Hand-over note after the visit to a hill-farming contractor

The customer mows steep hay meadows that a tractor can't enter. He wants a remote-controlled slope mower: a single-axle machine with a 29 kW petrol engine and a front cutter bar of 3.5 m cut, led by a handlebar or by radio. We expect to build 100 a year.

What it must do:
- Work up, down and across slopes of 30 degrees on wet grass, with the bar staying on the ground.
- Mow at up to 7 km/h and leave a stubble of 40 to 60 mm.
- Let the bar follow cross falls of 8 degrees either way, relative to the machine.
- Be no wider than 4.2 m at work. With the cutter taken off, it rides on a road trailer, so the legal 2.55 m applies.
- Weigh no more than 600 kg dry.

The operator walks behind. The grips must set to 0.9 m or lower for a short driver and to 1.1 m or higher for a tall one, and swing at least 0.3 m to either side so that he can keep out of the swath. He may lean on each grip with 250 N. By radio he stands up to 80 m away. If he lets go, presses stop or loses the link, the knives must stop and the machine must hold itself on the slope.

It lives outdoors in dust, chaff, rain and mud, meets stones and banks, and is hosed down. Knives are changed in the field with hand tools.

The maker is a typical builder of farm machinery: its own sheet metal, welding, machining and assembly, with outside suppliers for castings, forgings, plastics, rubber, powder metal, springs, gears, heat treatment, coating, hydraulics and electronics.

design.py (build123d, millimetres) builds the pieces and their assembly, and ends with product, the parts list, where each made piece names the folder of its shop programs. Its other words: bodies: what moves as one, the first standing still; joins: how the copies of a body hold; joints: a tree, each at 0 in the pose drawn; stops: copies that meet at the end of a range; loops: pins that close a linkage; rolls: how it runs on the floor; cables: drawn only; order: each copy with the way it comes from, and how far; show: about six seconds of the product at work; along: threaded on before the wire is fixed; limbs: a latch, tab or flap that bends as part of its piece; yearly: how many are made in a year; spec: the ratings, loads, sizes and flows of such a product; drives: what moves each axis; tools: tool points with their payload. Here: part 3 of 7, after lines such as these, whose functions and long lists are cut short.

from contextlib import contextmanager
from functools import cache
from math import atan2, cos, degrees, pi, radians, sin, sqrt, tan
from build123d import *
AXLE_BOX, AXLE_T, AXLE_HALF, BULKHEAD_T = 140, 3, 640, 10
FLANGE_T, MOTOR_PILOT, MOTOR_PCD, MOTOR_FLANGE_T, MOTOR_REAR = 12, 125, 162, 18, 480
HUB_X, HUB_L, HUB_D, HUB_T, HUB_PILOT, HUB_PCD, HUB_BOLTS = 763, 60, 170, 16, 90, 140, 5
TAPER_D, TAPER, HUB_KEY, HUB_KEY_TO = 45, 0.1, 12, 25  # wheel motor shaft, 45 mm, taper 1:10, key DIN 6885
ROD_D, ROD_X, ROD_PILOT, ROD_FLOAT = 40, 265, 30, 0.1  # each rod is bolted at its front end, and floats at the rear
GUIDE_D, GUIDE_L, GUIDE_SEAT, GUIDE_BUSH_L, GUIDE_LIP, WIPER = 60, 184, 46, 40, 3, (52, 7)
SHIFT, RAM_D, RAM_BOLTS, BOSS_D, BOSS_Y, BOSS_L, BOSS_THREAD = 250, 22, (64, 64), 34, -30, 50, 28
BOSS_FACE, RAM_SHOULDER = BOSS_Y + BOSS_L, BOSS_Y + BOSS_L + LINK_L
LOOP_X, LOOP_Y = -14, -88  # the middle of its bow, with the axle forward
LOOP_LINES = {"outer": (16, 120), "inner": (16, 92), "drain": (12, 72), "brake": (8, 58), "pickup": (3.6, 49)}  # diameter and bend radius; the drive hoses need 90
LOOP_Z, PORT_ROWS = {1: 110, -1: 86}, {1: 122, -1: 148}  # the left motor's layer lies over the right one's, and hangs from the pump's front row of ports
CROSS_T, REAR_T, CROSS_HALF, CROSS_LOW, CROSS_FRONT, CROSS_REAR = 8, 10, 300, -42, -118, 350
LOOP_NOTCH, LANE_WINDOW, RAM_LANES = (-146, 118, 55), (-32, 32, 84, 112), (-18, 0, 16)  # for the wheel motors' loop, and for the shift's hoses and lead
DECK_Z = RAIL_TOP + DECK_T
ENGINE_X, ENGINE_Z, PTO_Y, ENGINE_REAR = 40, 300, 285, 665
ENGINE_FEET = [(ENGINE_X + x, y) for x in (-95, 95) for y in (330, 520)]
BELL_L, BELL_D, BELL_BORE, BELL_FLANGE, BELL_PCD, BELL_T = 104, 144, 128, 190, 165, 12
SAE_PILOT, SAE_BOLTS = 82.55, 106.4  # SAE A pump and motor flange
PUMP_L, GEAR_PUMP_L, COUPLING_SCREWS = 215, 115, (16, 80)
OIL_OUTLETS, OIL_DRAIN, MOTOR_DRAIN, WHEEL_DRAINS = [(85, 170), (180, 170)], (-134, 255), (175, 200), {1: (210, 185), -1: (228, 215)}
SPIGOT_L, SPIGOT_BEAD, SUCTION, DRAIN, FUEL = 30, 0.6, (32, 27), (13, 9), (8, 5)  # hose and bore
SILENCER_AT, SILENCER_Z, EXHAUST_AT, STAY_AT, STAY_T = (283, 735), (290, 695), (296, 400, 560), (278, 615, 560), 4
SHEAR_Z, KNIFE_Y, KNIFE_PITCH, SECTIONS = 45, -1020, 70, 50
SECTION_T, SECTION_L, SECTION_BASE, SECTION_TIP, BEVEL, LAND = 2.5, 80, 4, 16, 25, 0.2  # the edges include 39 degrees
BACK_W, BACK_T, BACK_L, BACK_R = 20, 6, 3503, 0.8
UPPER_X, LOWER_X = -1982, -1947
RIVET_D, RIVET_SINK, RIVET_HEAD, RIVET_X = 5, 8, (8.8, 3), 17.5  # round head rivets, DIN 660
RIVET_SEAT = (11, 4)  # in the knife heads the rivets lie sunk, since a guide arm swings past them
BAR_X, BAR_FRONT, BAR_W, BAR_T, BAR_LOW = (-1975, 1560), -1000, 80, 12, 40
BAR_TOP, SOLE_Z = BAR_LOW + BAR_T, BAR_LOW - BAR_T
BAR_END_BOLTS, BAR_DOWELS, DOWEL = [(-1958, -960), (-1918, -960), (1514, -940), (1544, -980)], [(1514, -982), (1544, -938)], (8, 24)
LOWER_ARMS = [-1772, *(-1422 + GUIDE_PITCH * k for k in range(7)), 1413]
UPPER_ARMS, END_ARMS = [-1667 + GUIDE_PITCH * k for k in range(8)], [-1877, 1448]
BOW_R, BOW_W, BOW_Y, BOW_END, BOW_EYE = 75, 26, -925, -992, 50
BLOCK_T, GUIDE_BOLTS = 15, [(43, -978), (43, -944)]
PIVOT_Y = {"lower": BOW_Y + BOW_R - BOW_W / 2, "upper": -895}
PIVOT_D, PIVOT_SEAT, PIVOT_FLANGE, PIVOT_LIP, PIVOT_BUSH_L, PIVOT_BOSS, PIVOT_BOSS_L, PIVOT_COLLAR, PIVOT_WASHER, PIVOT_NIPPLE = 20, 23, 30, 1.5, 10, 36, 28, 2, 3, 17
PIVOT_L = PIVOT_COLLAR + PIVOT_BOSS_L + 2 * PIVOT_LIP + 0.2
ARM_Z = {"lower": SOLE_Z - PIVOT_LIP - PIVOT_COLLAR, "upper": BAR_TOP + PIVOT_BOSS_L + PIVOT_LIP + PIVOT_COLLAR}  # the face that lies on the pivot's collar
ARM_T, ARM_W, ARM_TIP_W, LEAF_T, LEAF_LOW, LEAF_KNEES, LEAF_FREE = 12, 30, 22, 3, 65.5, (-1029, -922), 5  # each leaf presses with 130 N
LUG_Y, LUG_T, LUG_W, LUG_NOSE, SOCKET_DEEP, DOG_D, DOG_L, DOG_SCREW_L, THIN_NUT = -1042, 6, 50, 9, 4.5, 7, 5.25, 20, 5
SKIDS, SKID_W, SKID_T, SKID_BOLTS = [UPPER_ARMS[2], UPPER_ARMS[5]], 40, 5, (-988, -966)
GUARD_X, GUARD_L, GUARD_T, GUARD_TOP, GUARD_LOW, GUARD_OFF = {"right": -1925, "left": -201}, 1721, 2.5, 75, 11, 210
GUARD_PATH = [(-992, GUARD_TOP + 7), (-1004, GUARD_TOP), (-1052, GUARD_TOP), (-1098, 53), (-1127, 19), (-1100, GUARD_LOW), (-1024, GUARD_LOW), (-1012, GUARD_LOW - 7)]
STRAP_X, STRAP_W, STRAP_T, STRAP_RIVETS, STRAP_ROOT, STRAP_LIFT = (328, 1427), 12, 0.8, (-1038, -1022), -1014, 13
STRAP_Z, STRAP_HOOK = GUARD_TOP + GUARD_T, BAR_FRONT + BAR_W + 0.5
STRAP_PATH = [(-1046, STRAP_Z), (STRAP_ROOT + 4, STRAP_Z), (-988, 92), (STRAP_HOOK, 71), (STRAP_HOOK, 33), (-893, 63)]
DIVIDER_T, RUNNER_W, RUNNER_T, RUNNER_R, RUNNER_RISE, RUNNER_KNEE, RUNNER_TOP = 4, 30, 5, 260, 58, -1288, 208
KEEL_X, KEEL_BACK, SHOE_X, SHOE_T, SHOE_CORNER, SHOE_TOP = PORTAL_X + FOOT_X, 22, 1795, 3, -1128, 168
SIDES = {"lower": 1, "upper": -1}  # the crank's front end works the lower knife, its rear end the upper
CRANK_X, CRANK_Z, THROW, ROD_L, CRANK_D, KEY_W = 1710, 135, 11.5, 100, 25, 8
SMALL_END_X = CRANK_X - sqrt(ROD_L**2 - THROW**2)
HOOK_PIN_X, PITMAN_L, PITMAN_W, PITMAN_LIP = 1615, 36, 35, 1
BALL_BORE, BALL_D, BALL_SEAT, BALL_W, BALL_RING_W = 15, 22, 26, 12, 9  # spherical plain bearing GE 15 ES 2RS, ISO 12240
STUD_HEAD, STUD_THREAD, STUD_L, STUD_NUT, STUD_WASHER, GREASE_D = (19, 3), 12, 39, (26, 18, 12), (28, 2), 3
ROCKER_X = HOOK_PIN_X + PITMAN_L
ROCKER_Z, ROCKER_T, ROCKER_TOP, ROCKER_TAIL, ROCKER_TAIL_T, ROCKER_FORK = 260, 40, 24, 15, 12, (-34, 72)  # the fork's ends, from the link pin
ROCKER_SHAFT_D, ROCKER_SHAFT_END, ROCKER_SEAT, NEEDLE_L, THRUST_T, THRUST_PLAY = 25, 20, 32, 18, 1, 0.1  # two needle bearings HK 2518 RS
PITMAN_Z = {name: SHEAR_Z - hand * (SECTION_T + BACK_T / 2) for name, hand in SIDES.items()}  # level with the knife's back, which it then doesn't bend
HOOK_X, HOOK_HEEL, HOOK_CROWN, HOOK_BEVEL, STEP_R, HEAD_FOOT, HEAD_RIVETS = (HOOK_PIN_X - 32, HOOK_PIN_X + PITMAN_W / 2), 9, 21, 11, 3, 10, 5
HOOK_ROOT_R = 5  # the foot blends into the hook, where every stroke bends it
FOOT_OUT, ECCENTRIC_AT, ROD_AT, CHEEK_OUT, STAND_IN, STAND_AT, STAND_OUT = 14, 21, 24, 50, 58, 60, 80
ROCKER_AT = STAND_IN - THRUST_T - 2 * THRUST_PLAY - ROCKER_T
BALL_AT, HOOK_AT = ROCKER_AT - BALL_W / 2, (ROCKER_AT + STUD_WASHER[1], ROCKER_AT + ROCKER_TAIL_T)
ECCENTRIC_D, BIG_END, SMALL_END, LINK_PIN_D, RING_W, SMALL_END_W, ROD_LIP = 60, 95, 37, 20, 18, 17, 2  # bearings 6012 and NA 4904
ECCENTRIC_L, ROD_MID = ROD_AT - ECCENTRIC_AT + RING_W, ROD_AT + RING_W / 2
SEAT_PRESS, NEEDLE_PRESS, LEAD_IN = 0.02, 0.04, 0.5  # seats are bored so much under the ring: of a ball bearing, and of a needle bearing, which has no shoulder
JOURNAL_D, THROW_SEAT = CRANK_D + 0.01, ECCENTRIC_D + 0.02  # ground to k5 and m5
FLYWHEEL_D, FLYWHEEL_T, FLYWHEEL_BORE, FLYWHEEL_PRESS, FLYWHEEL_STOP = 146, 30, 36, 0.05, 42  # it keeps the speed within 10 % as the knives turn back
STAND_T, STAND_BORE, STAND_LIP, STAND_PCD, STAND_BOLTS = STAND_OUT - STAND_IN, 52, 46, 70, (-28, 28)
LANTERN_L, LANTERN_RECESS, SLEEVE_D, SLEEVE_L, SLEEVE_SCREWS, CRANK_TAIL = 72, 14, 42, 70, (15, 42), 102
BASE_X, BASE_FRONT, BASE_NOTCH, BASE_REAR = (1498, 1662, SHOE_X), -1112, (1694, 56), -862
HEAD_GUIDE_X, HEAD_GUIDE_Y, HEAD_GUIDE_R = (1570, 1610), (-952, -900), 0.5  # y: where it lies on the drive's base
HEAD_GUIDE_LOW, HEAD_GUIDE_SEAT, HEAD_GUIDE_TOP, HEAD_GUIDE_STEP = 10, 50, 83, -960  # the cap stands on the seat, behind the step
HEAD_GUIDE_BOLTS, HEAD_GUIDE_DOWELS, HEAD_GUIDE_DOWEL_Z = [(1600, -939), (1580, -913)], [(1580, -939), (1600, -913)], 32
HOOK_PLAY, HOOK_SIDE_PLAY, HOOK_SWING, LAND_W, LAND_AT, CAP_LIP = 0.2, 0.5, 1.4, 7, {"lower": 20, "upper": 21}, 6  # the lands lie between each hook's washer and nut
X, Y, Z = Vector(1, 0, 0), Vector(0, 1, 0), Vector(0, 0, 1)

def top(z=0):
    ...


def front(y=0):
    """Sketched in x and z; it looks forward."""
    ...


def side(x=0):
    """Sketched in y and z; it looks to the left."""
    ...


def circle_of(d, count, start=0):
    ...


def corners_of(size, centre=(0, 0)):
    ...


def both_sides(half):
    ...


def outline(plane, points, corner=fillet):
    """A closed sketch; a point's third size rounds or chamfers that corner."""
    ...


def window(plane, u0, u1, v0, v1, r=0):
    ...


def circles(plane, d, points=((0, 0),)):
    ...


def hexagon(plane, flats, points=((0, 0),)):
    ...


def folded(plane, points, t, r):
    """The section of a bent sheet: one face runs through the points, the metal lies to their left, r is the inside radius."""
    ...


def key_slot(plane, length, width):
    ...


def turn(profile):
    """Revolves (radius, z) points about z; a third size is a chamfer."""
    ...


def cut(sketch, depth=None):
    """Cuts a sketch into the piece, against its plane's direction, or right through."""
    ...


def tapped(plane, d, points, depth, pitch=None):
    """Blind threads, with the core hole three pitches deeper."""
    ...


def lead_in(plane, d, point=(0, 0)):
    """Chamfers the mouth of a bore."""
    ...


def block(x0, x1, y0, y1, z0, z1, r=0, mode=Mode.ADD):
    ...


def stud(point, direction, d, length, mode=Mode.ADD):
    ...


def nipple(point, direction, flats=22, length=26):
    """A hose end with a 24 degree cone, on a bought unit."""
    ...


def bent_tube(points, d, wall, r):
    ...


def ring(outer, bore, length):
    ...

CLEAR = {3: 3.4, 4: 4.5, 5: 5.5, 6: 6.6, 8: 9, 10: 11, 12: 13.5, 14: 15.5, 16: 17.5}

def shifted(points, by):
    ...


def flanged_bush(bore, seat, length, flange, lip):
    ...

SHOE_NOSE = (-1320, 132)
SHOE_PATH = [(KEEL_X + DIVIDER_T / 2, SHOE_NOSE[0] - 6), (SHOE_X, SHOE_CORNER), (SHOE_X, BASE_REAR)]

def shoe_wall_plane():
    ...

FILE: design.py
def make_shoe_wall():
    plane, length = shoe_wall_plane()
    with BuildPart() as part:
        extrude(folded(top(24), SHOE_PATH[::-1], SHOE_T, 8), amount=SHOE_TOP - 24)
        cut(outline(plane, [(-5, 0), (length - 20, 0), (length - 20, 24), (0, SHOE_NOSE[1] - 12), (-5, SHOE_NOSE[1] - 12)]), -SHOE_T - 1)
        cut(outline(side(SHOE_X + SHOE_T), [(-960, SHOE_TOP + 1), (BASE_REAR + 1, SHOE_TOP + 1), (BASE_REAR + 1, 90)]), SHOE_T)
    return part.part


def make_shoe_floor():
    """A sloping triangle between the keel and the wall."""
    plane, length = shoe_wall_plane()
    corners = [plane.from_local_coords((3, SHOE_NOSE[1] - 4, -0.02)), plane.from_local_coords((length - 14, 34, -0.02))]
    corners.append(Vector(corners[0].X, corners[1].Y, corners[1].Z))
    corners[0].X = corners[2].X = KEEL_X + DIVIDER_T / 2
    floor = Plane(corners[2], x_dir=X, z_dir=X.cross(corners[2] - corners[0]))
    with BuildPart() as part:
        extrude(outline(floor, [tuple(floor.to_local_coords(p))[:2] for p in corners]), amount=SHOE_T)
    return part.part


# ---------------------------------------------------------------- cutter bar
BOW_BOLTS = [(hand * (BOW_R - BOW_W / 2), GUIDE_BOLTS[0][1]) for hand in (-1, 1)]
BLOCK_HANDS = {**dict.fromkeys(UPPER_ARMS, 1), END_ARMS[0]: 1, END_ARMS[1]: -1}  # the block at the drive's end is turned over
LOWER_BOLTS = [(x + u, y) for x in LOWER_ARMS for u, y in BOW_BOLTS]
UPPER_BOLTS = [(x + hand * u, y) for x, hand in BLOCK_HANDS.items() for u, y in GUIDE_BOLTS]
SHARED_BOLTS = [p for p in UPPER_BOLTS if p in LOWER_BOLTS]  # through block and bar into a bow
BAR_THREADS = [p for p in UPPER_BOLTS if p not in SHARED_BOLTS]
SKID_SCREWS = [(x, y) for x in SKIDS for y in SKID_BOLTS]
BACK_TOP = SECTION_T + BACK_T


def knife_level(name, depth):
    """The height that lies so far from the shear plane, on that knife's side."""
    return SHEAR_Z - SIDES[name] * depth


def make_bar_back():
    with BuildPart() as part:
        block(*BAR_X, BAR_FRONT, BAR_FRONT + BAR_W, BAR_LOW, BAR_TOP)
        cut(circles(top(), CLEAR[12], BAR_END_BOLTS))
        cut(circles(top(), DOWEL[0], BAR_DOWELS))
        cut(circles(top(), CLEAR[10], LOWER_BOLTS))
        cut(circles(top(), 10, BAR_THREADS))
        cut(circles(top(), 8, SKID_SCREWS))
    return part.part


def make_guide_bow():
    """Holds a lower arm's pivot behind the bar."""
    with BuildPart() as part:
        with BuildSketch(top(SOLE_Z)):
            with Locations((0, BOW_Y)):
                Circle(BOW_R)
                Rectangle(2 * BOW_R, BOW_Y - BOW_END, align=(Align.CENTER, Align.MAX))
                Circle(BOW_R - BOW_W, mode=Mode.SUBTRACT)
                Rectangle(2 * (BOW_R - BOW_W), 2 * BOW_R, align=(Align.CENTER, Align.MAX), mode=Mode.SUBTRACT)
            fillet(vertices().group_by(Axis.Y)[0], 5)
            with Locations((0, PIVOT_Y["lower"])):
                Circle(BOW_EYE / 2)
                Circle(PIVOT_BOSS / 2 + 0.15, mode=Mode.SUBTRACT)
        extrude(amount=BAR_T)
        cut(circles(top(), 10, BOW_BOLTS))
    return part.part


def make_guide_block():
    """Holds an upper arm's pivot behind the bar."""
    rear = PIVOT_Y["upper"]
    with BuildPart() as part:
        points = [(-22, rear), (-22, -935, 5), (25, -935, 6), (25, -994, 10), (60, -994, 10), (60, -915, 15), (22, rear)]
        extrude(outline(top(BAR_TOP), points), amount=BLOCK_T)
        cut(circles(top(), CLEAR[10], GUIDE_BOLTS))
        cut(circles(top(), PIVOT_BOSS + 0.3, [(0, rear)]))
    return part.part


def make_pivot_boss():
    with BuildPart() as part:
        turn([(PIVOT_SEAT / 2, 0, LEAD_IN), (PIVOT_BOSS / 2, 0, 0.5), (PIVOT_BOSS / 2, PIVOT_BOSS_L, 0.5), (PIVOT_SEAT / 2, PIVOT_BOSS_L, LEAD_IN)])
        stud((0, 0, PIVOT_NIPPLE), X, 6, PIVOT_BOSS, Mode.SUBTRACT)  # grease goes in between the bushes
    return part.part


def make_pivot_sleeve():
    """It is clamped to the arm, and turns in the boss's bushes."""
    r, bore = PIVOT_D / 2 - 0.02, 10.2 / 2
    with BuildPart() as part:
        turn([(bore, 0), (PIVOT_FLANGE / 2, 0), (PIVOT_FLANGE / 2, PIVOT_COLLAR), (r, PIVOT_COLLAR), (r, PIVOT_L, 0.5), (bore, PIVOT_L)])
    return part.part


def make_pivot_washer():
    return ring(PIVOT_FLANGE, 10.5, PIVOT_WASHER)


def arm_plan(name, z, root_r):
    rear, tip = PIVOT_Y[name], LUG_Y - ARM_TIP_W / 2
    return outline(top(z), both_sides([(ARM_TIP_W / 2, tip, 8), (ARM_W / 2, rear - ARM_W / 2), (ARM_W / 2, rear + ARM_W / 2, root_r)]))


def make_lower_guide_arm():
    with BuildPart() as part:
        extrude(arm_plan("lower", ARM_Z["lower"] - ARM_T, 13), amount=ARM_T, dir=Z)
        cut(circles(top(), 10, [(0, LUG_Y), (0, PIVOT_Y["lower"])]))
    return part.part


def make_upper_guide_arm():
    """A leaf spring that presses the upper knife on the lower. For a knife change it is levered 5 mm out of its lug and swung aside."""
    section = [(LUG_Y - ARM_W, LEAF_LOW), (LEAF_KNEES[0], LEAF_LOW), (LEAF_KNEES[1], ARM_Z["upper"]), (PIVOT_Y["upper"] + ARM_W, ARM_Z["upper"])]
    with BuildPart() as part:
        extrude(folded(side(), section, LEAF_T, 16), amount=ARM_W, both=True)
        extrude(arm_plan("upper", 0, 4), amount=200, dir=Z, mode=Mode.INTERSECT)
        cut(circles(top(), 10.3, [(0, LUG_Y), (0, PIVOT_Y["upper"])]))
    return part.part


def lug_nose(x, y, root):
    """Runs from an edge that lies at y, round the socket at x."""
    tip = LUG_Y - LUG_NOSE
    return [(x - root, y), (x - 7, tip, 6), (x + 7, tip, 6), (x + root, y)]


def make_knife_lug():
    """It lies on the knife's back at z = 0."""
    rear = KNIFE_Y + BACK_W / 2
    with BuildPart() as part:
        extrude(outline(top(), [*lug_nose(0, KNIFE_Y - BACK_W / 2, LUG_W / 2), (LUG_W / 2, rear, 3), (-LUG_W / 2, rear, 3)]), amount=LUG_T)
        cut(circles(top(), RIVET_D + 0.1, [(-RIVET_X, KNIFE_Y), (RIVET_X, KNIFE_Y)]))
        cut(circles(top(LUG_T), DOG_D + 0.1, [(0, LUG_Y)]), SOCKET_DEEP)
    return part.part


def make_skid():
    with BuildPart() as part:
        section = [(BAR_FRONT, BAR_LOW - SKID_T), (-945, BAR_LOW - SKID_T), (-905, 0), (-868, 0)]
        extrude(folded(side(), section, SKID_T, 10), amount=SKID_W / 2, both=True)
        cut(circles(top(), CLEAR[8], [(0, y) for y in SKID_BOLTS]))
    return part.part


RIVETS = [(KNIFE_PITCH * (k + 0.5) + x, 0) for k in range(SECTIONS) for x in (-RIVET_X, RIVET_X)]


def countersunk(plane, d, head, points):
    with Locations(*(plane.location * Pos(p) for p in points)):
        CounterSinkHole(d / 2, head / 2, 20, 90)


def make_knife_back():
    """Sections lie on z = 0."""
    with BuildPart() as part:
        extrude(window(side(), -BACK_W / 2, BACK_W / 2, 0, BACK_T, BACK_R), amount=BACK_L)
        cut(circles(top(), RIVET_D + 0.1, RIVETS))
    return part.part


SECTION_EDGE = [(KNIFE_PITCH / 2 - 0.2, BACK_W / 2 - SECTION_BASE), (SECTION_TIP / 2, BACK_W / 2 - SECTION_L)]


def make_knife_section():
    """Its shearing face lies on z = 0, and both slanted edges are bevelled."""
    with BuildPart() as part:
        extrude(outline(top(), both_sides([(SECTION_EDGE[0][0], BACK_W / 2), *SECTION_EDGE])), amount=SECTION_T)
        for hand in (1, -1):
            root, tip = (Vector(hand * x, y, LAND) for x, y in SECTION_EDGE)
            out = Z.cross(tip - root).normalized() * hand
            split(bisect_by=Plane(root, z_dir=out * sin(radians(BEVEL)) + Z * cos(radians(BEVEL))), keep=Keep.BOTTOM)
        countersunk(Plane((0, 0, 0), x_dir=X, z_dir=-Z), RIVET_D + 0.1, RIVET_SINK, [(-RIVET_X, 0), (RIVET_X, 0)])
    return part.part


KNIFE_X, SLOT_W = {"lower": LOWER_X, "upper": UPPER_X}, BALL_BORE + 0.2
ARMS = {"lower": LOWER_ARMS, "upper": sorted(UPPER_ARMS + END_ARMS)}  # the last one stands in the knife's head


def head_rivets(name):
    return [(KNIFE_X[name] + x, KNIFE_Y) for x, _ in RIVETS[-HEAD_RIVETS:]]


def head_levels(name):
    """Heights of the foot's outside, of its seat on the knife's back, and of the hook's heel and crown."""
    outside, seat = knife_level(name, BACK_TOP + HEAD_FOOT), knife_level(name, BACK_TOP)
    return outside, seat, min(outside, PITMAN_Z[name] - HOOK_HEEL), PITMAN_Z[name] + HOOK_CROWN


def neck_plan(name, z):
    """The hook and the end of its neck, which are higher than the foot."""
    return head_plan(name, z) & window(top(z), *HOOK_X, KNIFE_Y - STAND_IN, KNIFE_Y + STAND_IN)


def head_plan(name, z):
    """Behind the knife's back it is cranked outward, round the pitman."""
    start, (neck, end) = head_rivets(name)[0][0] - 10, HOOK_X
    inner, outer, near, far = (KNIFE_Y - SIDES[name] * s for s in (-BACK_W / 2, FOOT_OUT, *HOOK_AT))
    edges = [[(start, outer), (neck - 45, outer, 20), (neck, far), (end, far)], [(start, inner), (neck - 38, inner, 20), (neck + 12, near, 9), (end, near)]]
    (corner, *fore), aft = edges[:: SIDES[name]]
    first, *tips, last = lug_nose(ARMS[name][-1], corner[1], 20)
    return outline(top(z), [corner, (*first, 9), *tips, (*last, 9), *fore, *aft[::-1]])


def hook_slot(name):
    low = head_levels(name)[2] - 2 * SLOT_W
    return key_slot(Plane((HOOK_PIN_X, 0, (low + PITMAN_Z[name]) / 2), x_dir=Z, z_dir=-Y), PITMAN_Z[name] - low + SLOT_W, SLOT_W)


def hook_bevel(name, beyond=0):
    """It lets the hook be lifted past its rocker."""
    x, z = HOOK_X[1], head_levels(name)[3]
    return outline(front(), [(x - HOOK_BEVEL - beyond, z + beyond), (x + beyond, z - HOOK_BEVEL - beyond), (x + beyond, z + beyond)])


def nose_step(name, z):
    x = ARMS[name][-1]
    return window(top(z), x - 36, x + 36, LUG_Y - 20, KNIFE_Y - BACK_W / 2, 6)


def make_knife_head(name):
    """A foot on the knife's back, and a hook that drops over the pitman's stud and is clamped by its nut."""
    outside, seat, heel, crown = head_levels(name)
    nose, out = knife_level(name, BACK_TOP + LUG_T), -Z * SIDES[name]
    with BuildPart() as part:
        extrude(head_plan(name, seat), amount=HEAD_FOOT, dir=out)
        extrude(nose_step(name, nose), amount=HEAD_FOOT, dir=out, mode=Mode.SUBTRACT)
        extrude(neck_plan(name, heel), amount=crown - heel, dir=Z)
        fillet(edges().filter_by(Axis.Y).filter_by_position(Axis.X, HOOK_X[0] - 1, HOOK_X[0] + 1).filter_by_position(Axis.Z, heel + 1, crown - 1), HOOK_ROOT_R)
        cut(hook_slot(name))
        cut(hook_bevel(name))
        cut(circles(top(), RIVET_D + 0.1, head_rivets(name)))
        extrude(circles(top(outside), RIVET_SEAT[0], head_rivets(name)), amount=RIVET_SEAT[1], dir=-out, mode=Mode.SUBTRACT)
        stud((ARMS[name][-1], LUG_Y, nose), -out, DOG_D + 0.1, SOCKET_DEEP, Mode.SUBTRACT)
    return part.part


def head_guide_steps():
    """From the front: where each step of its top starts, and its height. Two lands carry the heels, and the rest clears pitmans, nut, stud and nipple."""
    lower, upper = KNIFE_Y - LAND_AT["lower"], KNIFE_Y + LAND_AT["upper"]
    land = {name: head_levels(name)[2] - HOOK_PLAY for name in SIDES}
    return [(lower - LAND_W, land["lower"]), (lower, PITMAN_Z["lower"] - PITMAN_W / 2 - 2), (upper, land["upper"]), (upper + LAND_W, PITMAN_Z["upper"] - STUD_NUT[0] / 2 - 1.5),
            (KNIFE_Y + BALL_AT - BALL_W / 2 + STUD_L + 4, PITMAN_Z["upper"] - 6), (HEAD_GUIDE_STEP, HEAD_GUIDE_SEAT)]


def guide_cap_steps():
    """The same for the cap's underside: a roof over each crown, and a lip outside each hook. At the ends of a stroke the hooks swing back."""
    lower, upper = KNIFE_Y - HOOK_AT[1] - HOOK_SIDE_PLAY, KNIFE_Y + HOOK_AT[1] + HOOK_SWING + HOOK_SIDE_PLAY
    roof = {name: head_levels(name)[3] + HOOK_PLAY for name in SIDES}
    return [(lower - CAP_LIP, roof["lower"] - CAP_LIP), (lower, roof["lower"]), (KNIFE_Y - 12, roof["upper"]), (upper, roof["upper"] - CAP_LIP), (HEAD_GUIDE_STEP, HEAD_GUIDE_SEAT)]


def stairs(steps, outward):
    """The corners of a stepped face, which looks up or down; the inside ones are rounded."""
    corners = [steps[0]]
    for (_, before), (y, z) in zip(steps, steps[1:]):
        corners += [(y, before, HEAD_GUIDE_R), (y, z)] if (z - before) * outward > 0 else [(y, before), (y, z, HEAD_GUIDE_R)]
    return [*corners, (HEAD_GUIDE_Y[1], steps[-1][1])]


def head_guide_underside():
    return [(head_guide_steps()[0][0], HEAD_GUIDE_LOW), (HEAD_GUIDE_Y[0] - 1, BAR_LOW)]


def make_head_guide():
    start, end = HEAD_GUIDE_X
    with BuildPart() as part:
        extrude(outline(side(start), stairs(head_guide_underside(), -1) + stairs(head_guide_steps(), 1)[::-1]), amount=end - start)
        cut(circles(top(), CLEAR[10], HEAD_GUIDE_BOLTS))
        cut(circles(top(), DOWEL[0], HEAD_GUIDE_DOWELS))
    return part.part


def make_head_guide_cap():
    """It slips off its dowels for a knife change."""
    (start, end), under = HEAD_GUIDE_X, stairs(guide_cap_steps(), -1)
    with BuildPart() as part:
        extrude(outline(side(start), [*under, (under[-1][0], HEAD_GUIDE_TOP), (under[0][0], HEAD_GUIDE_TOP)]), amount=end - start)
        cut(circles(top(), CLEAR[10], HEAD_GUIDE_BOLTS))
        cut(circles(top(), DOWEL[0] + 0.1, HEAD_GUIDE_DOWELS))
    return part.part


STRAP_SEATS = [(x, y) for x in STRAP_X for y in STRAP_RIVETS]


def guard_section():
    return folded(side(), GUARD_PATH[::-1], GUARD_T, 1.5)


def make_knife_guard():
    with BuildPart() as part:
        extrude(guard_section(), amount=GUARD_L)
        cut(circles(top(STRAP_Z), 4.1, STRAP_SEATS), GUARD_T)
    return part.part


def make_guard_strap():
    """Its ramp rides over the bar, and the hook falls in behind."""
    with BuildPart() as part:
        extrude(folded(side(), STRAP_PATH, STRAP_T, 4 * STRAP_T), amount=STRAP_W / 2, both=True)
        cut(circles(top(), 4.1, [(0, y) for y in STRAP_RIVETS]))
    return part.part


# ---------------------------------------------------------------- knife drive, in the crank's frame: z forward, y up
ROCKER_PIVOT = (ROCKER_X - CRANK_X, ROCKER_Z - CRANK_Z)
CRANK_FRONT = STAND_AT + 14.5
KEY_DEPTH, KEY_H, KEY_L, COLLAR_R = 4, 7, 20, (FLYWHEEL_BORE + FLYWHEEL_PRESS) / 2
CRANK_KEYS = [*((hand, hand * (ECCENTRIC_AT + ECCENTRIC_L / 2), KEY_L + KEY_W) for hand in SIDES.values()), (1, -CRANK_TAIL + 12, KEY_L)]  # side, z, length of the keyway


def key_seat(hand, z):
    return Plane((0, hand * (CRANK_D / 2 - KEY_DEPTH), z), x_dir=Z, z_dir=Y * hand)


def make_crankshaft():
    with BuildPart() as part:
        r = JOURNAL_D / 2
        turn([(0, -CRANK_TAIL), (r, -CRANK_TAIL, 1), (r, -ECCENTRIC_AT), (FLYWHEEL_STOP / 2, -ECCENTRIC_AT, 1), (FLYWHEEL_STOP / 2, -FLYWHEEL_T / 2), (COLLAR_R, -FLYWHEEL_T / 2),
              (COLLAR_R, ECCENTRIC_AT, 1), (r, ECCENTRIC_AT), (r, CRANK_FRONT, 1), (0, CRANK_FRONT)])
        for hand, z, length in CRANK_KEYS:
            extrude(key_slot(key_seat(hand, z), length, KEY_W), amount=FLYWHEEL_STOP / 2, mode=Mode.SUBTRACT)
        tapped(top(CRANK_FRONT), 8, [(0, 0)], 15)
    return part.part


def make_flywheel():
    bore, rim, half = FLYWHEEL_BORE / 2, FLYWHEEL_D / 2, FLYWHEEL_T / 2
    with BuildPart() as part:
        turn([(bore, -half, 1), (rim, -half, 2), (rim, half, 2), (bore, half, 1)])
    return part.part

KEYWAY_TO = CRANK_D / 2 + 3.3


def make_eccentric():
    with BuildPart() as part:
        turn([(0, 0), (33.5, 0), (33.5, ROD_AT - ECCENTRIC_AT), (THROW_SEAT / 2, ROD_AT - ECCENTRIC_AT), (THROW_SEAT / 2, ECCENTRIC_L, 0.5), (0, ECCENTRIC_L)])
        cut(circles(top(), CRANK_D, [(-THROW, 0)]))
        cut(window(top(), -THROW, KEYWAY_TO - THROW, -KEY_W / 2, KEY_W / 2))
    return part.part


def make_crank_spacer():
    return ring(33, CRANK_D + 0.2, STAND_AT - ECCENTRIC_AT - ECCENTRIC_L)


ROD_FACE, ROD_STEP = (RING_W + SMALL_END_W) / 2, BIG_END / 2 + 11


def make_connecting_rod():
    """The big end's bearing stands on a lip, at z = 0; the shank is as thick as the small end's ring."""
    with BuildPart() as part:
        with BuildSketch(top(-ROD_LIP)):
            Circle(BIG_END / 2 + 8)
            with Locations((ROD_L, 0)):
                Circle(SMALL_END / 2 + 8)
            Polygon((0, -30), (ROD_L, -14), (ROD_L, 14), (0, 30), align=None)
            fillet(vertices().filter_by(lambda v: abs(v.Y) > 1), 8)
        extrude(amount=ROD_LIP + ROD_FACE)
        block(ROD_STEP, 2 * ROD_L, -50, 50, -ROD_LIP, ROD_FACE - SMALL_END_W, mode=Mode.SUBTRACT)
        cut(circles(top(), BIG_END - 7))
        for d, x, depth in ((BIG_END - SEAT_PRESS, 0, ROD_FACE), (SMALL_END - NEEDLE_PRESS, ROD_L, None)):
            cut(circles(top(ROD_FACE), d, [(x, 0)]), depth)
            lead_in(top(ROD_FACE), d, (x, 0))
    return part.part


ROD_PIN_X, LINK_Y = SMALL_END_X - ROCKER_X, CRANK_Z - ROCKER_Z
ROCKER_KNEE = LINK_Y - 58  # it keeps the fork's thickness round this bend, and only the straight tail is thin
ROCKER_STEPS = [(-ROCKER_TOP - 4, CHEEK_OUT - ROCKER_AT), (ROCKER_KNEE - 7, ROCKER_TAIL_T)]  # where the hub and the knee end, and how thick it goes on


def rocker_outline(name):
    """It bends round the rod's big end. The upper knife's rocker faces the other way."""
    end, knee, x = PITMAN_Z[name] - ROCKER_Z - ROCKER_TAIL, ROCKER_KNEE, ROD_PIN_X - 26
    points = [(-ROCKER_TAIL, end, 14), (ROCKER_TAIL, end, 14), (ROCKER_TAIL, knee, 30), (-6, LINK_Y - 28, 30), (-6, LINK_Y + 34, 100), (ROCKER_TOP, -20, 60), (ROCKER_TOP, ROCKER_TOP, 20),
              (-ROCKER_TOP + 4, ROCKER_TOP, 20), (x, LINK_Y - 7, 30), (-ROCKER_TAIL, knee, 12)]
    return outline(top(), [(SIDES[name] * u, v, r) for u, v, r in points])


def rocker_fork():
    return window(side(), *(LINK_Y + y for y in ROCKER_FORK), ROD_AT - ROCKER_AT, ROD_AT - ROCKER_AT + RING_W + 0.05, 8.5)


def make_rocker(name):
    """It hangs from the origin: a long hub, a fork round the rod's small end, and a tail for the pitman."""
    with BuildPart() as part:
        extrude(rocker_outline(name), amount=ROCKER_T, dir=Z)
        for y, t in ROCKER_STEPS:
            cut(window(side(), -300, y, t, 2 * ROCKER_T, STEP_R))
        cut(rocker_fork())
        cut(circles(top(), ROCKER_SEAT - NEEDLE_PRESS))
        cut(circles(top(), LINK_PIN_D, [(SIDES[name] * ROD_PIN_X, LINK_Y)]))
        cut(circles(top(), BALL_BORE, [(0, PITMAN_Z[name] - ROCKER_Z)]))
        for plane in (top(ROCKER_T), Plane((0, 0, 0), z_dir=-Z)):
            lead_in(plane, ROCKER_SEAT - NEEDLE_PRESS)
        stud((0, 0, ROCKER_T / 2), Y, 6, ROCKER_TOP, Mode.SUBTRACT)  # grease goes in between the bearings
    return part.part


PITMAN_EYES, PITMAN_T = [(0, 0), (-PITMAN_L, 0)], BALL_RING_W + PITMAN_LIP


def pitman_outline():
    return key_slot(top().shift_origin((-PITMAN_L / 2, 0, 0)), PITMAN_L + PITMAN_W, PITMAN_W)


def make_pitman():
    """Both ball joints are pressed in at z = 0, against a lip."""
    with BuildPart() as part:
        extrude(pitman_outline(), amount=-PITMAN_T)
        cut(circles(top(), BALL_SEAT - 2, PITMAN_EYES))
        cut(circles(top(), BALL_SEAT - SEAT_PRESS, PITMAN_EYES), BALL_RING_W)
        for eye in PITMAN_EYES:
            lead_in(top(), BALL_SEAT - SEAT_PRESS, eye)
    return part.part


STUD_SHANK, STUD_RELIEF, NIPPLE_THREAD, GREASE_DEEP = BALL_W + ROCKER_TAIL_T - 1, (9.4, 3), 7, STUD_L - BALL_W / 2 + 2
STUD_PROFILE = [(0, 0), (BALL_BORE / 2 - 0.01, 0), (BALL_BORE / 2 - 0.01, STUD_SHANK, 0.5), (STUD_RELIEF[0] / 2, STUD_SHANK), (STUD_RELIEF[0] / 2, STUD_SHANK + STUD_RELIEF[1]),
                (STUD_THREAD / 2, STUD_SHANK + STUD_RELIEF[1]), (STUD_THREAD / 2, STUD_L, 1), (0, STUD_L)]


def make_pitman_stud():
    """Its nut clamps the ball to rocker or hook. Grease goes in at its tip, and out into the ball's groove."""
    with BuildPart() as part:
        turn(STUD_PROFILE)
        extrude(hexagon(top(), STUD_HEAD[0]), amount=-STUD_HEAD[1])
        tapped(top(STUD_L), 6, [(0, 0)], NIPPLE_THREAD)
        cut(circles(top(STUD_L), GREASE_D), GREASE_DEEP)
        stud((0, 0, BALL_W / 2), X, GREASE_D, BALL_BORE, Mode.SUBTRACT)
    return part.part


LINK_PIN_L = CHEEK_OUT - ROCKER_AT - 0.5


def make_link_pin():
    """Its screw draws the fork's cheeks onto the bearing's inner ring."""
    r = LINK_PIN_D / 2 - 0.01
    with BuildPart() as part:
        turn([(0, -LINK_PIN_L), (r, -LINK_PIN_L, 1), (r, 0), (12, 0), (12, 2.5, 0.5), (0, 2.5)])
        tapped(Plane((0, 0, -LINK_PIN_L), z_dir=-Z), 8, [(0, 0)], 15)
    return part.part


ROCKER_COLLAR, ROCKER_JOURNAL = ROCKER_AT - THRUST_T - 2 * THRUST_PLAY, ROCKER_SHAFT_D - 0.02  # ground to f5, so that the pressed cups keep their play


def make_rocker_shaft():
    """Its screws draw the stands against its shoulders, and so the rockers keep their play."""
    r, end = ROCKER_JOURNAL / 2, ROCKER_SHAFT_END / 2 - 0.01
    half = [(17, ROCKER_COLLAR, 0.5), (r, ROCKER_COLLAR), (r, STAND_IN, 0.5), (end, STAND_IN), (end, STAND_OUT - 0.5, 1), (0, STAND_OUT - 0.5)]
    with BuildPart() as part:
        turn([*((u, -z, *more) for u, z, *more in reversed(half)), *half])
        for hand in (1, -1):
            tapped(Plane((0, 0, hand * (STAND_OUT - 0.5)), z_dir=Z * hand), 8, [(0, 0)], 15)
    return part.part


def make_end_washer():
    return ring(32, CLEAR[8], 3)


STAND_LOW, STAND_DOWEL_DEEP = BAR_LOW - CRANK_Z, 14


def make_bearing_stand():
    """Its inner face lies on z = 0; the bearing goes in from outside, against a lip."""
    (x, y), foot = ROCKER_PIVOT, Plane((0, STAND_LOW, STAND_T / 2), x_dir=X, z_dir=-Y)
    with BuildPart() as part:
        points = [(-44, STAND_LOW), (44, STAND_LOW), (46, 46, 44), (-20, 50, 25), (x + 20, y + 24, 18), (x - 28, y + 12, 18), (-46, 18, 40)]
        extrude(outline(top(), points), amount=STAND_T)
        cut(circles(top(), STAND_LIP))
        cut(circles(top(STAND_T), STAND_BORE - SEAT_PRESS), STAND_OUT - STAND_AT)
        lead_in(top(STAND_T), STAND_BORE - SEAT_PRESS)
        cut(circles(top(), ROCKER_SHAFT_END, [ROCKER_PIVOT]))
        cut(circles(top(), 6, circle_of(STAND_PCD, 4, 45)))
        tapped(foot, 10, [(u, 0) for u in STAND_BOLTS], 22)
        cut(circles(foot, DOWEL[0]), STAND_DOWEL_DEEP)
    return part.part


def make_rear_bearing_stand():
    with BuildPart() as part:
        add(make_bearing_stand())
        mirror(about=top(), mode=Mode.REPLACE)
    return part.part


def make_crank_cap():
    with BuildPart() as part:
        turn([(23, -5), (STAND_BORE / 2 - 0.05, -5, 0.5), (STAND_BORE / 2 - 0.05, 0), (44, 0), (44, 6, 1), (27, 6), (27, 12, 2), (0, 12), (0, 7), (23, 7)])
        cut(circles(top(), CLEAR[6], circle_of(STAND_PCD, 4, 45)))
    return part.part


def make_motor_lantern():
    """Carries the knife motor on an SAE A flange."""
    floor = LANTERN_L - LANTERN_RECESS
    with BuildPart() as part:
        turn([(23, -5), (STAND_BORE / 2 - 0.05, -5, 0.5), (STAND_BORE / 2 - 0.05, 0), (46, 0, 1), (46, LANTERN_L - 18), (64, LANTERN_L - 18, 1), (64, LANTERN_L, 1),
              (SAE_PILOT / 2, LANTERN_L, 1), (SAE_PILOT / 2, floor), (23, floor)])
        cut(circles(top(), CLEAR[6], circle_of(STAND_PCD, 4, 45)))
        cut(circles(top(), 10, circle_of(SAE_BOLTS, 2, 90)))
        stud((0, 0, SLEEVE_SCREWS[1] - 5), -Y, 10, 50, Mode.SUBTRACT)  # for the sleeve's set screw
    return part.part


def make_coupling_sleeve():
    with BuildPart() as part:
        turn([(CRANK_D / 2, 0, 0.5), (16.5, 0), (SLEEVE_D / 2, 4.5), (SLEEVE_D / 2, SLEEVE_L, 1), (CRANK_D / 2, SLEEVE_L, 0.5)])
        cut(window(top(), 0, KEYWAY_TO, -KEY_W / 2, KEY_W / 2))
        for z in SLEEVE_SCREWS:
            stud((0, 0, z), X, 6, 25, Mode.SUBTRACT)
    return part.part


# ---------------------------------------------------------------- bought parts
HEX = {4: (7, 2.8, 3.8), 5: (8, 3.5, 4.7), 6: (10, 4, 5.2), 8: (13, 5.3, 6.8), 10: (16, 6.4, 8.4), 12: (18, 7.5, 10.8), 14: (21, 8.8, 12.8), 16: (24, 10, 14.8)}  # flats, head, nut
CAP = {3: (5.5, 2.5), 4: (7, 3), 6: (10, 5), 8: (13, 6), 10: (16, 8), 12: (18, 10)}  # head, key
BUTTON = {5: (9.5, 2.75, 3), 6: (10.5, 3.3, 4), 8: (14, 4.4, 5)}  # head, height, key
WASHER = {6: (6.4, 12, 1.6), 12: (13, 24, 2.5), 14: (15, 28, 2.5), 16: (17, 30, 3)}


def make_hex_bolt(d, length):
    with BuildPart() as part:
        turn([(0, 0), (d / 2, 0), (d / 2, -length, 0.6), (0, -length)])
        extrude(hexagon(top(), HEX[d][0]), amount=HEX[d][1])
    return part.part


def make_cap_screw(d, length):
    with BuildPart() as part:
        turn([(0, d), (CAP[d][0] / 2, d, d / 10), (CAP[d][0] / 2, 0), (d / 2, 0), (d / 2, -length, 0.4), (0, -length)])
        cut(hexagon(top(d), CAP[d][1]), 0.55 * d)
    return part.part


def make_button_screw(d, length):
    head, high, key = BUTTON[d]
    with BuildPart() as part:
        turn([(0, high), (0.22 * head, high), (0.45 * head, 0.4 * high), (head / 2, 0.15 * high), (head / 2, 0), (d / 2, 0), (d / 2, -length, 0.6), (0, -length)])
        cut(hexagon(top(high), key * 0.85), 0.6 * high)
    return part.part


def make_dog_screw():
    """Its point lies at the origin."""
    with BuildPart() as part:
        turn([(0, 0), (DOG_D / 2, 0, 0.4), (DOG_D / 2, DOG_L), (5, DOG_L, 0.8), (5, DOG_SCREW_L, 0.8), (0, DOG_SCREW_L)])
        cut(hexagon(top(DOG_SCREW_L), 5), 4)
    return part.part


def make_dowel():
    d, length = DOWEL
    with BuildPart() as part:
        turn([(0, 0), (d / 2, 0, 0.8), (d / 2, length, 0.8), (0, length)])
    return part.part


def make_set_screw(d, length):
    with BuildPart() as part:
        turn([(0, 0), (d / 2, 0), (d / 2, -length, 0.8), (0, -length)])
        cut(hexagon(top(), d / 2), 2)
    return part.part


def make_threaded_rod(d, length):
    with BuildPart() as part:
        stud((0, 0, 0), -Z, d, length)
    return part.part


def make_lock_nut(d):
    flats, _, high = HEX[d]
    with BuildPart() as part:
        extrude(hexagon(top(), flats), amount=high)
        stud((0, 0, 0), Z, 0.9 * flats, high + 0.3 * d)
        cut(circles(top(), d))
    return part.part


def make_flange_nut(d, flange, flats, high):
    with BuildPart() as part:
        extrude(hexagon(top(), flats), amount=min(high, d))
        turn([(0, 0), (flange / 2, 0), (flange / 2, 1.5), (0.45 * flats, 3.2), (0.45 * flats, high), (0, high)])
        cut(circles(top(), d))
    return part.part


def make_washer(d):
    bore, outer, t = WASHER[d]
    return ring(outer, bore, t)


def make_nylon_washer(d):
    return ring(2 * d, d + 0.3, 1)


def make_rivet(grip):
    """As set: its tail fills the section's countersink, flush with the shearing face."""
    r, sunk, (head, high) = RIVET_D / 2 + 0.03, RIVET_SINK / 2 - 0.02, RIVET_HEAD
    with BuildPart() as part:
        revolve(outline(Plane.XZ, [(0, 0), (sunk, 0), (r, sunk - r), (r, grip), (head / 2, grip), (0.32 * head, grip + high, 4), (0, grip + high)]), Axis.Z)
    return part.part


def make_blind_rivet(grip):
    with BuildPart() as part:
        turn([(0, 1.2), (2, 1.2), (4, 0.3), (4, 0), (2, 0), (2, -grip), (3, -grip), (3, -grip - 2, 1), (0, -grip - 2)])
    return part.part


def make_key(length, square=False):
    with BuildPart() as part:
        extrude(window(top(), -length / 2, length / 2, -KEY_W / 2, KEY_W / 2) if square else key_slot(top(), length, KEY_W), amount=KEY_H)
    return part.part


def make_guide_bush():
    return flanged_bush(ROD_D + 0.15, GUIDE_SEAT + 0.07, GUIDE_BUSH_L, WIPER[0] - 0.4, GUIDE_LIP)


def make_rod_wiper():
    """Its lip points out, at z = 0."""
    r, (outer, high) = ROD_D / 2, WIPER
    with BuildPart() as part:
        turn([(r, 0), (r + 1, 0), (r + 3, 2), (outer / 2 + 0.1, 2), (outer / 2 + 0.1, high), (r + 1.5, high), (r + 1.5, 3)])
    return part.part


def make_grease_nipple():
    with BuildPart() as part:
        turn([(0, -5.5), (3, -5.5, 0.5), (3, 0), (2.4, 0), (2.4, 5.5), (3.25, 7), (2, 9.5), (0, 9.5)])
        extrude(hexagon(top(), 7), amount=3)
    return part.part


ENGINE_SHAFT_D, ENGINE_SHAFT_L, PUMP_SHAFT_D, SHAFT_KEY = 28.575, 41, 22, 6.35
COUPLING_AT, COUPLING_D, COUPLING_HUB = (6, 96), 65, 35  # size 28: two hubs, and 20 between them for the spider
STARTER_AT, SOLENOID_AT, ECU_AT, FUEL_PORTS = (188, 420, 230), (186, 425, 252), (-120, 300, 470), [(-130, 290, 270), (-130, 290, 310)]


def make_engine():
    """Crankcase, two finned cylinders with their heads, blower housing, starter and manifold."""
    x, z = ENGINE_X, ENGINE_Z
    with BuildPart() as part:
        block(x - 115, x + 115, 305, 545, DECK_Z, DECK_Z + 30, 12)
        extrude(outline(front(550), both_sides([(100, DECK_Z + 20), (135, 270, 40), (135, 350, 30), (60, 440, 20)])).moved(Pos(x, 0, 0)), amount=550 - PTO_Y)
        stud((x, PTO_Y, z), -Y, BELL_BORE - 0.2, 4)
        for hand, y in ((1, 400), (-1, 430)):
            bank = Plane((x, y, z), x_dir=Y, z_dir=(hand, 0, 1.3))
            extrude(window(bank, -55, 55, -55, 55, 25), amount=300)
            for k in range(9):
                extrude(window(bank.offset(150 + 14 * k), -85, 85, -76, 76, 25), amount=5)
            extrude(window(bank.offset(272), -82, 82, -74, 74, 22), amount=44)
            extrude(window(bank.offset(316), -64, 64, -52, 52, 24), amount=32, taper=12)
        shroud = both_sides([(130, 172, 60), (205, 340, 80), (232, 560, 40), (120, 668, 40)])
        extrude(outline(front(ENGINE_REAR - 25), shroud).moved(Pos(x, 0, 0)), amount=ENGINE_REAR - 25 - 545)
        extrude(circles(front(ENGINE_REAR - 25), 270, [(x, z + 20)]), amount=-25, taper=30)
        block(x - 60, x + 60, 330, 520, 430, 694, 25)
        stud((x + 125, 545, STARTER_AT[2]), -Y, 76, 110)
        stud(STARTER_AT, Y, 12, 15)
        stud(SOLENOID_AT, Y, 6, 10)
        block(-150, -80, 290, 336, 250, 330, 6)
        for port in FUEL_PORTS:
            nipple(port, -Y, 14)
        stud((x - 110, 380, 230), -X, 76, 100)
        block(ECU_AT[0] - 30, ECU_AT[0] + 45, ECU_AT[1], 370, ECU_AT[2] - 25, ECU_AT[2] + 25, 6)
        block(EXHAUST_AT[0] - 70, EXHAUST_AT[0], EXHAUST_AT[1] - 30, EXHAUST_AT[1] + 30, EXHAUST_AT[2] - 90, EXHAUST_AT[2], 4)
        stud(STAY_AT, -X, 22, 30)
        cut(circles(side(STAY_AT[0]), 8, [STAY_AT[1:]]), 16)
        cut(circles(front(PTO_Y - 4), ENGINE_SHAFT_D + 0.1, [(x, z)]), 104)
        cut(circles(Plane((0, 0, DECK_Z), x_dir=X, z_dir=-Z), 10, [(u, -v) for u, v in ENGINE_FEET]), 26)
        cut(circles(front(PTO_Y), 10, shifted(circle_of(BELL_PCD, 4, 45), (x, z))), 26)
        cut(circles(side(EXHAUST_AT[0]), 8, EXHAUST_BOLTS), 20)
    return part.part


EXHAUST_BOLTS = [(EXHAUST_AT[1], EXHAUST_AT[2] - 45 + z) for z in (-34, 34)]


def make_air_cleaner():
    with BuildPart() as part:
        extrude(outline(side(-165), [(232, 694, 14), (625, 694, 14), (632, 760, 20), (612, 818, 18), (400, 812, 200), (232, 780, 25)]), amount=420)
        fillet(part.faces().sort_by(Axis.X)[0].edges() + part.faces().sort_by(Axis.X)[-1].edges(), 12)
        extrude(outline(side(-120), [(220, 764), (400, 796, 200), (640, 803), (640, 830), (220, 830)]), amount=225, mode=Mode.SUBTRACT)  # the lid is sunk between its rims
        extrude(window(top(745), -169, 259, 245, 634, 16), amount=7)
        extrude(circles(top(790), 130, [(180, 345)]), amount=38, taper=8)
        stud((180, 345, 828), Z, 56, 14)
    return part.part


def keyed_shaft(d, z0, z1, key, key_from, key_to):
    stud((0, 0, z0), Z, d, z1 - z0)
    block(0, d / 2 + key * 0.4, -key / 2, key / 2, key_from, key_to)


def make_engine_shaft():
    with BuildPart() as part:
        keyed_shaft(ENGINE_SHAFT_D, -100, ENGINE_SHAFT_L, SHAFT_KEY, 8, ENGINE_SHAFT_L)  # 1 1/8 inch, keyed
    return part.part


def make_pump_shaft():
    with BuildPart() as part:
        keyed_shaft(PUMP_SHAFT_D, COUPLING_AT[1] - COUPLING_HUB, BELL_L + 150, SHAFT_KEY, COUPLING_AT[1] - COUPLING_HUB, COUPLING_AT[1])
    return part.part


def make_jaw_coupling():
    with BuildPart() as part:
        (z0, z1), r = COUPLING_AT, COUPLING_D / 2
        turn([(0, z0), (r, z0, 1), (r, z0 + COUPLING_HUB), (r - 1, z0 + COUPLING_HUB), (r - 1, z1 - COUPLING_HUB), (r, z1 - COUPLING_HUB), (r, z1, 1), (0, z1)])
        cut(circles(top(ENGINE_SHAFT_L), ENGINE_SHAFT_D), ENGINE_SHAFT_L)
        cut(circles(top(), PUMP_SHAFT_D))
        cut(window(top(ENGINE_SHAFT_L), 0, ENGINE_SHAFT_D / 2 + 2.8, -SHAFT_KEY / 2, SHAFT_KEY / 2), ENGINE_SHAFT_L)
        cut(window(top(), 0, PUMP_SHAFT_D / 2 + 2.8, -SHAFT_KEY / 2, SHAFT_KEY / 2))
        for z in COUPLING_SCREWS:
            stud((0, 0, z), X, 6, COUPLING_D, Mode.SUBTRACT)
    return part.part


def sae_flange(plane, t):
    """SAE A: two bolts and a pilot, which points back."""
    with BuildSketch(plane) as sketch:
        Circle(48)
        with Locations(*circle_of(SAE_BOLTS, 2)):
            Circle(12)
        make_hull()
        with Locations(*circle_of(SAE_BOLTS, 2)):
            Circle(CLEAR[10] / 2, mode=Mode.SUBTRACT)
    extrude(sketch.sketch, amount=t)
    stud(plane.origin, -plane.z_dir, SAE_PILOT - 0.1, 6)


PUMP_AT = (BELL_L + 70, BELL_L + 165)  # the middles of the two sections, from the engine's face
PUMP_END = BELL_L + PUMP_L
CHARGE_INLET, GEAR_INLET, BRAKE_PLUG, CASE_DRAIN = (-85, -20), (-40, -20), (-112, -27, PUMP_AT[0]), (67, 82, PUMP_END - 8)
PORT_FACE, PORT_L, GEAR_OUTLETS = -55, 26, {"knives": 50, "shift": 97}
ELBOW_Y, ELBOW_L = OIL_OUTLETS[0][1] - ENGINE_Z, 46
UNION_D, UNION_L, STEM_R, FERRULE = 18, 9, 20, (22, 42)  # the drive hoses' ends: 24 degree cone 12 L, ISO 8434-1


def wheel_port(hand, line):
    """Each lies over its own lane of the loop."""
    return LOOP_X + LOOP_LINES[line][1] - ENGINE_X, PORT_FACE, PTO_Y - PORT_ROWS[hand]


def union(point, direction):
    """A stud for a drive hose's nut."""
    extrude(hexagon(Plane(point, z_dir=direction), 22), amount=PORT_L - UNION_L - 3)
    stud(point, direction, UNION_D, PORT_L)


def suction_elbow(inlet, z):
    """Down from an inlet, and rearward."""
    stud((*inlet, z), -Y, SUCTION[0] + 4, inlet[1] - ELBOW_Y + SUCTION[0] / 2 + 2)
    stud((inlet[0], ELBOW_Y, z), -Z, SUCTION[0], ELBOW_L)


def make_travel_pump():
    with BuildPart() as part:
        sae_flange(top(BELL_L), 14)
        stud((0, 0, BELL_L), Z, 80, PUMP_L)
        for z in PUMP_AT:
            block(-42, 42, PORT_FACE, 55, z - 38, z + 40, 12)
            block(-34, 34, 50, 82, z - 20, z + 20, 5)
            stud((-78, 66, z), X, 34, 156)
        block(-44, 44, -66, 66, PUMP_END - 24, PUMP_END, 16)
        block(-76, 82, PORT_FACE, -10, PUMP_AT[0] - 52, PUMP_AT[0] + 18, 3)
        for hand in PORT_ROWS:
            nipple(wheel_port(hand, "brake"), -Y, 12)
            for line in ("outer", "inner"):
                union(wheel_port(hand, line), -Y)
        stud(BRAKE_PLUG, X, 32, 36)
        block(CHARGE_INLET[0] - 21, -30, -32, -10, PUMP_AT[1] - 21, PUMP_AT[1] + 21, 3)
        suction_elbow(CHARGE_INLET, PUMP_AT[1])
        x, y, z = CASE_DRAIN
        block(20, x + 11, 60, y + 11, z - 16, z)
        nipple(CASE_DRAIN, Z, 17)
        cut(circles(top(BELL_L + 150), PUMP_SHAFT_D + 0.1), 160)
        cut(circles(top(PUMP_END), SAE_PILOT), 7)
        cut(circles(top(PUMP_END), 10, circle_of(SAE_BOLTS, 2, 90)), 22)
    return part.part


def elbow_drop(hand):
    return ENGINE_Z + PORT_FACE - PORT_L - LOOP_Z[hand]


def make_hose_elbow(hand):
    """A drive hose's crimped end: its nut seats on the cone at z = 0, and its steel stem bends forward."""
    drop, (d, length) = elbow_drop(hand), FERRULE
    with BuildPart() as part:
        extrude(hexagon(top(UNION_L), 22), amount=-UNION_L - 7)
        cut(circles(top(UNION_L), UNION_D), UNION_L)
        bent_tube([(0, 0, -5), (0, 0, -drop), (0, -STEM_R - 5, -drop)], 12, 0, STEM_R)
        stud((0, -STEM_R, -drop), -Y, d, length)
    return part.part


def make_gear_pump():
    """Its cover holds the priority valve that feeds the axle shift."""
    with BuildPart() as part:
        sae_flange(top().rotated((0, 0, 90)), 14)
        block(-60, 42, -41, 41, 14, 79, 20)
        block(-60, 40, -39, 39, 14, GEAR_PUMP_L, 24)
        suction_elbow(GEAR_INLET, GEAR_OUTLETS["knives"])
        nipple((-60, 0, GEAR_OUTLETS["knives"]), -X, 27)
        nipple((-60, 0, GEAR_OUTLETS["shift"]), -X, 19)
    return part.part


def make_silencer():
    """Header pipe, upright can, stay, heat shield and tail pipe."""
    (x, y), (z0, z1), (ex, ey, ez) = SILENCER_AT, SILENCER_Z, EXHAUST_AT
    with BuildPart() as part:
        extrude(window(side(ex), ey - 27, ey + 27, ez - 91, ez + 1, 14), amount=8)
        bent_tube([(ex + 4, ey, ez - 45), (ex + 52, ey, ez - 45), (ex + 52, 600, ez - 45), (ex + 52, 600, z0 - 42), (x, y, z0 - 42), (x, y, z0 + 10)], 38, 0, 38)
        extrude(key_slot(top(z0).shift_origin((x, y, z0)).rotated((0, 0, 90)), 124, 104), amount=z1 - z0)
        fillet(part.edges().group_by(Axis.Z)[-1], 12)
        extrude(folded(top(z0 + 15), [(x + 20, y - 66), (x + 62, y - 40), (x + 62, y + 45), (x + 20, y + 76), (x - 30, y + 76)][::-1], 2, 20), amount=z1 - z0 - 5)
        for z in (z0 + 60, z1 - 60):
            stud((x, y, z), X, 14, 68)
        bent_tube([(x, y, z1 - 5), (x, y, z1 + 55), (x + 46, y + 8, z1 + 108)], 34, 2, 45)
        extrude(window(side(STAY_AT[0]), STAY_AT[1] - 15, y - 40, STAY_AT[2] - 20, STAY_AT[2] + 20, 6), amount=STAY_T)
        cut(circles(side(STAY_AT[0] + STAY_T), CLEAR[8], [STAY_AT[1:]]), STAY_T)
        cut(circles(side(ex + 8), CLEAR[8], EXHAUST_BOLTS), 8)
    return part.part


MOTOR_FACE = AXLE_HALF + FLANGE_T
MOTOR_PORTS = {"outer": (38, -14), "inner": (14, -38), "drain": (0, 0), "brake": (-17, 17), "pickup": (-33, 33)}  # behind and above the axle, on either side


def make_wheel_motor():
    """Along z; the nose holds the brake and two tapered roller bearings."""
    with BuildPart() as part:
        turn([(0, MOTOR_REAR), (59, MOTOR_REAR, 4), (59, MOTOR_FACE - 14), (MOTOR_PILOT / 2, MOTOR_FACE - 14, 1), (MOTOR_PILOT / 2, MOTOR_FACE), (64, MOTOR_FACE),
              (64, HUB_X - 30, 5), (50, HUB_X - 30), (50, HUB_X - 2, 2), (0, HUB_X - 2)])
        extrude(window(top(MOTOR_FACE), -76, 76, -76, 76, 18), amount=MOTOR_FLANGE_T)
        cut(circles(top(), CLEAR[12], circle_of(MOTOR_PCD, 4, 45)))
        for line, flats in (("outer", 22), ("inner", 22), ("drain", 14), ("brake", 12)):
            nipple((*MOTOR_PORTS[line], MOTOR_REAR), -Z, flats)
        stud((*MOTOR_PORTS["pickup"], MOTOR_REAR), -Z, 12, PORT_L)
        cut(circles(top(HUB_X), TAPER_D + 0.1), HUB_X - 600)
    return part.part


HUB_END = HUB_X + HUB_L


def make_wheel_motor_shaft():
    with BuildPart() as part:
        turn([(0, 600), (TAPER_D / 2, 600), (TAPER_D / 2, HUB_X), ((TAPER_D - TAPER * (HUB_L - 2)) / 2, HUB_END - 2), (15, HUB_END - 2), (15, HUB_END + 24, 1), (0, HUB_END + 24)])
        block(0, HUB_KEY_TO - 0.3, -HUB_KEY / 2, HUB_KEY / 2, HUB_X + 6, HUB_END - 8)
    return part.part


def make_hub_nut():
    with BuildPart() as part:
        extrude(hexagon(top(), 46), amount=20)
        stud((0, 0, 0), Z, 62, 5)
        cut(circles(top(), 30))
    return part.part


RAM_Y = CROSS_REAR + REAR_T
RAM_STUD, RAM_BLOCK, RAM_PORT_Z, RAM_PORT_L = BOSS_THREAD - 4, RAM_Y + 140, 44, 14
RAM_TIP = RAM_SHOULDER - RAM_STUD


def make_shift_cylinder():
    with BuildPart() as part:
        extrude(window(front(RAM_Y), -42, 42, -42, 42, 8), amount=-14)
        stud((0, RAM_Y, 0), Y, 52, SHIFT + 56)
        stud((0, RAM_Y, 0), -Y, 35.8, 6)
        block(-28, 28, RAM_BLOCK, RAM_Y + SHIFT + 50, 18, RAM_PORT_Z + 12)
        for x in RAM_LANES[:2]:
            nipple((x, RAM_BLOCK, RAM_PORT_Z), -Y, 14, RAM_PORT_L)
        stud((RAM_LANES[2], RAM_BLOCK, RAM_PORT_Z), -Y, 12, RAM_PORT_L)
        cut(circles(front(), CLEAR[10], corners_of(RAM_BOLTS)))
        stud((0, RAM_Y + 20, 0), Y, 40, SHIFT + 20, Mode.SUBTRACT)
        stud((0, RAM_Y - 6, 0), Y, RAM_D + 0.1, 26, Mode.SUBTRACT)
    return part.part
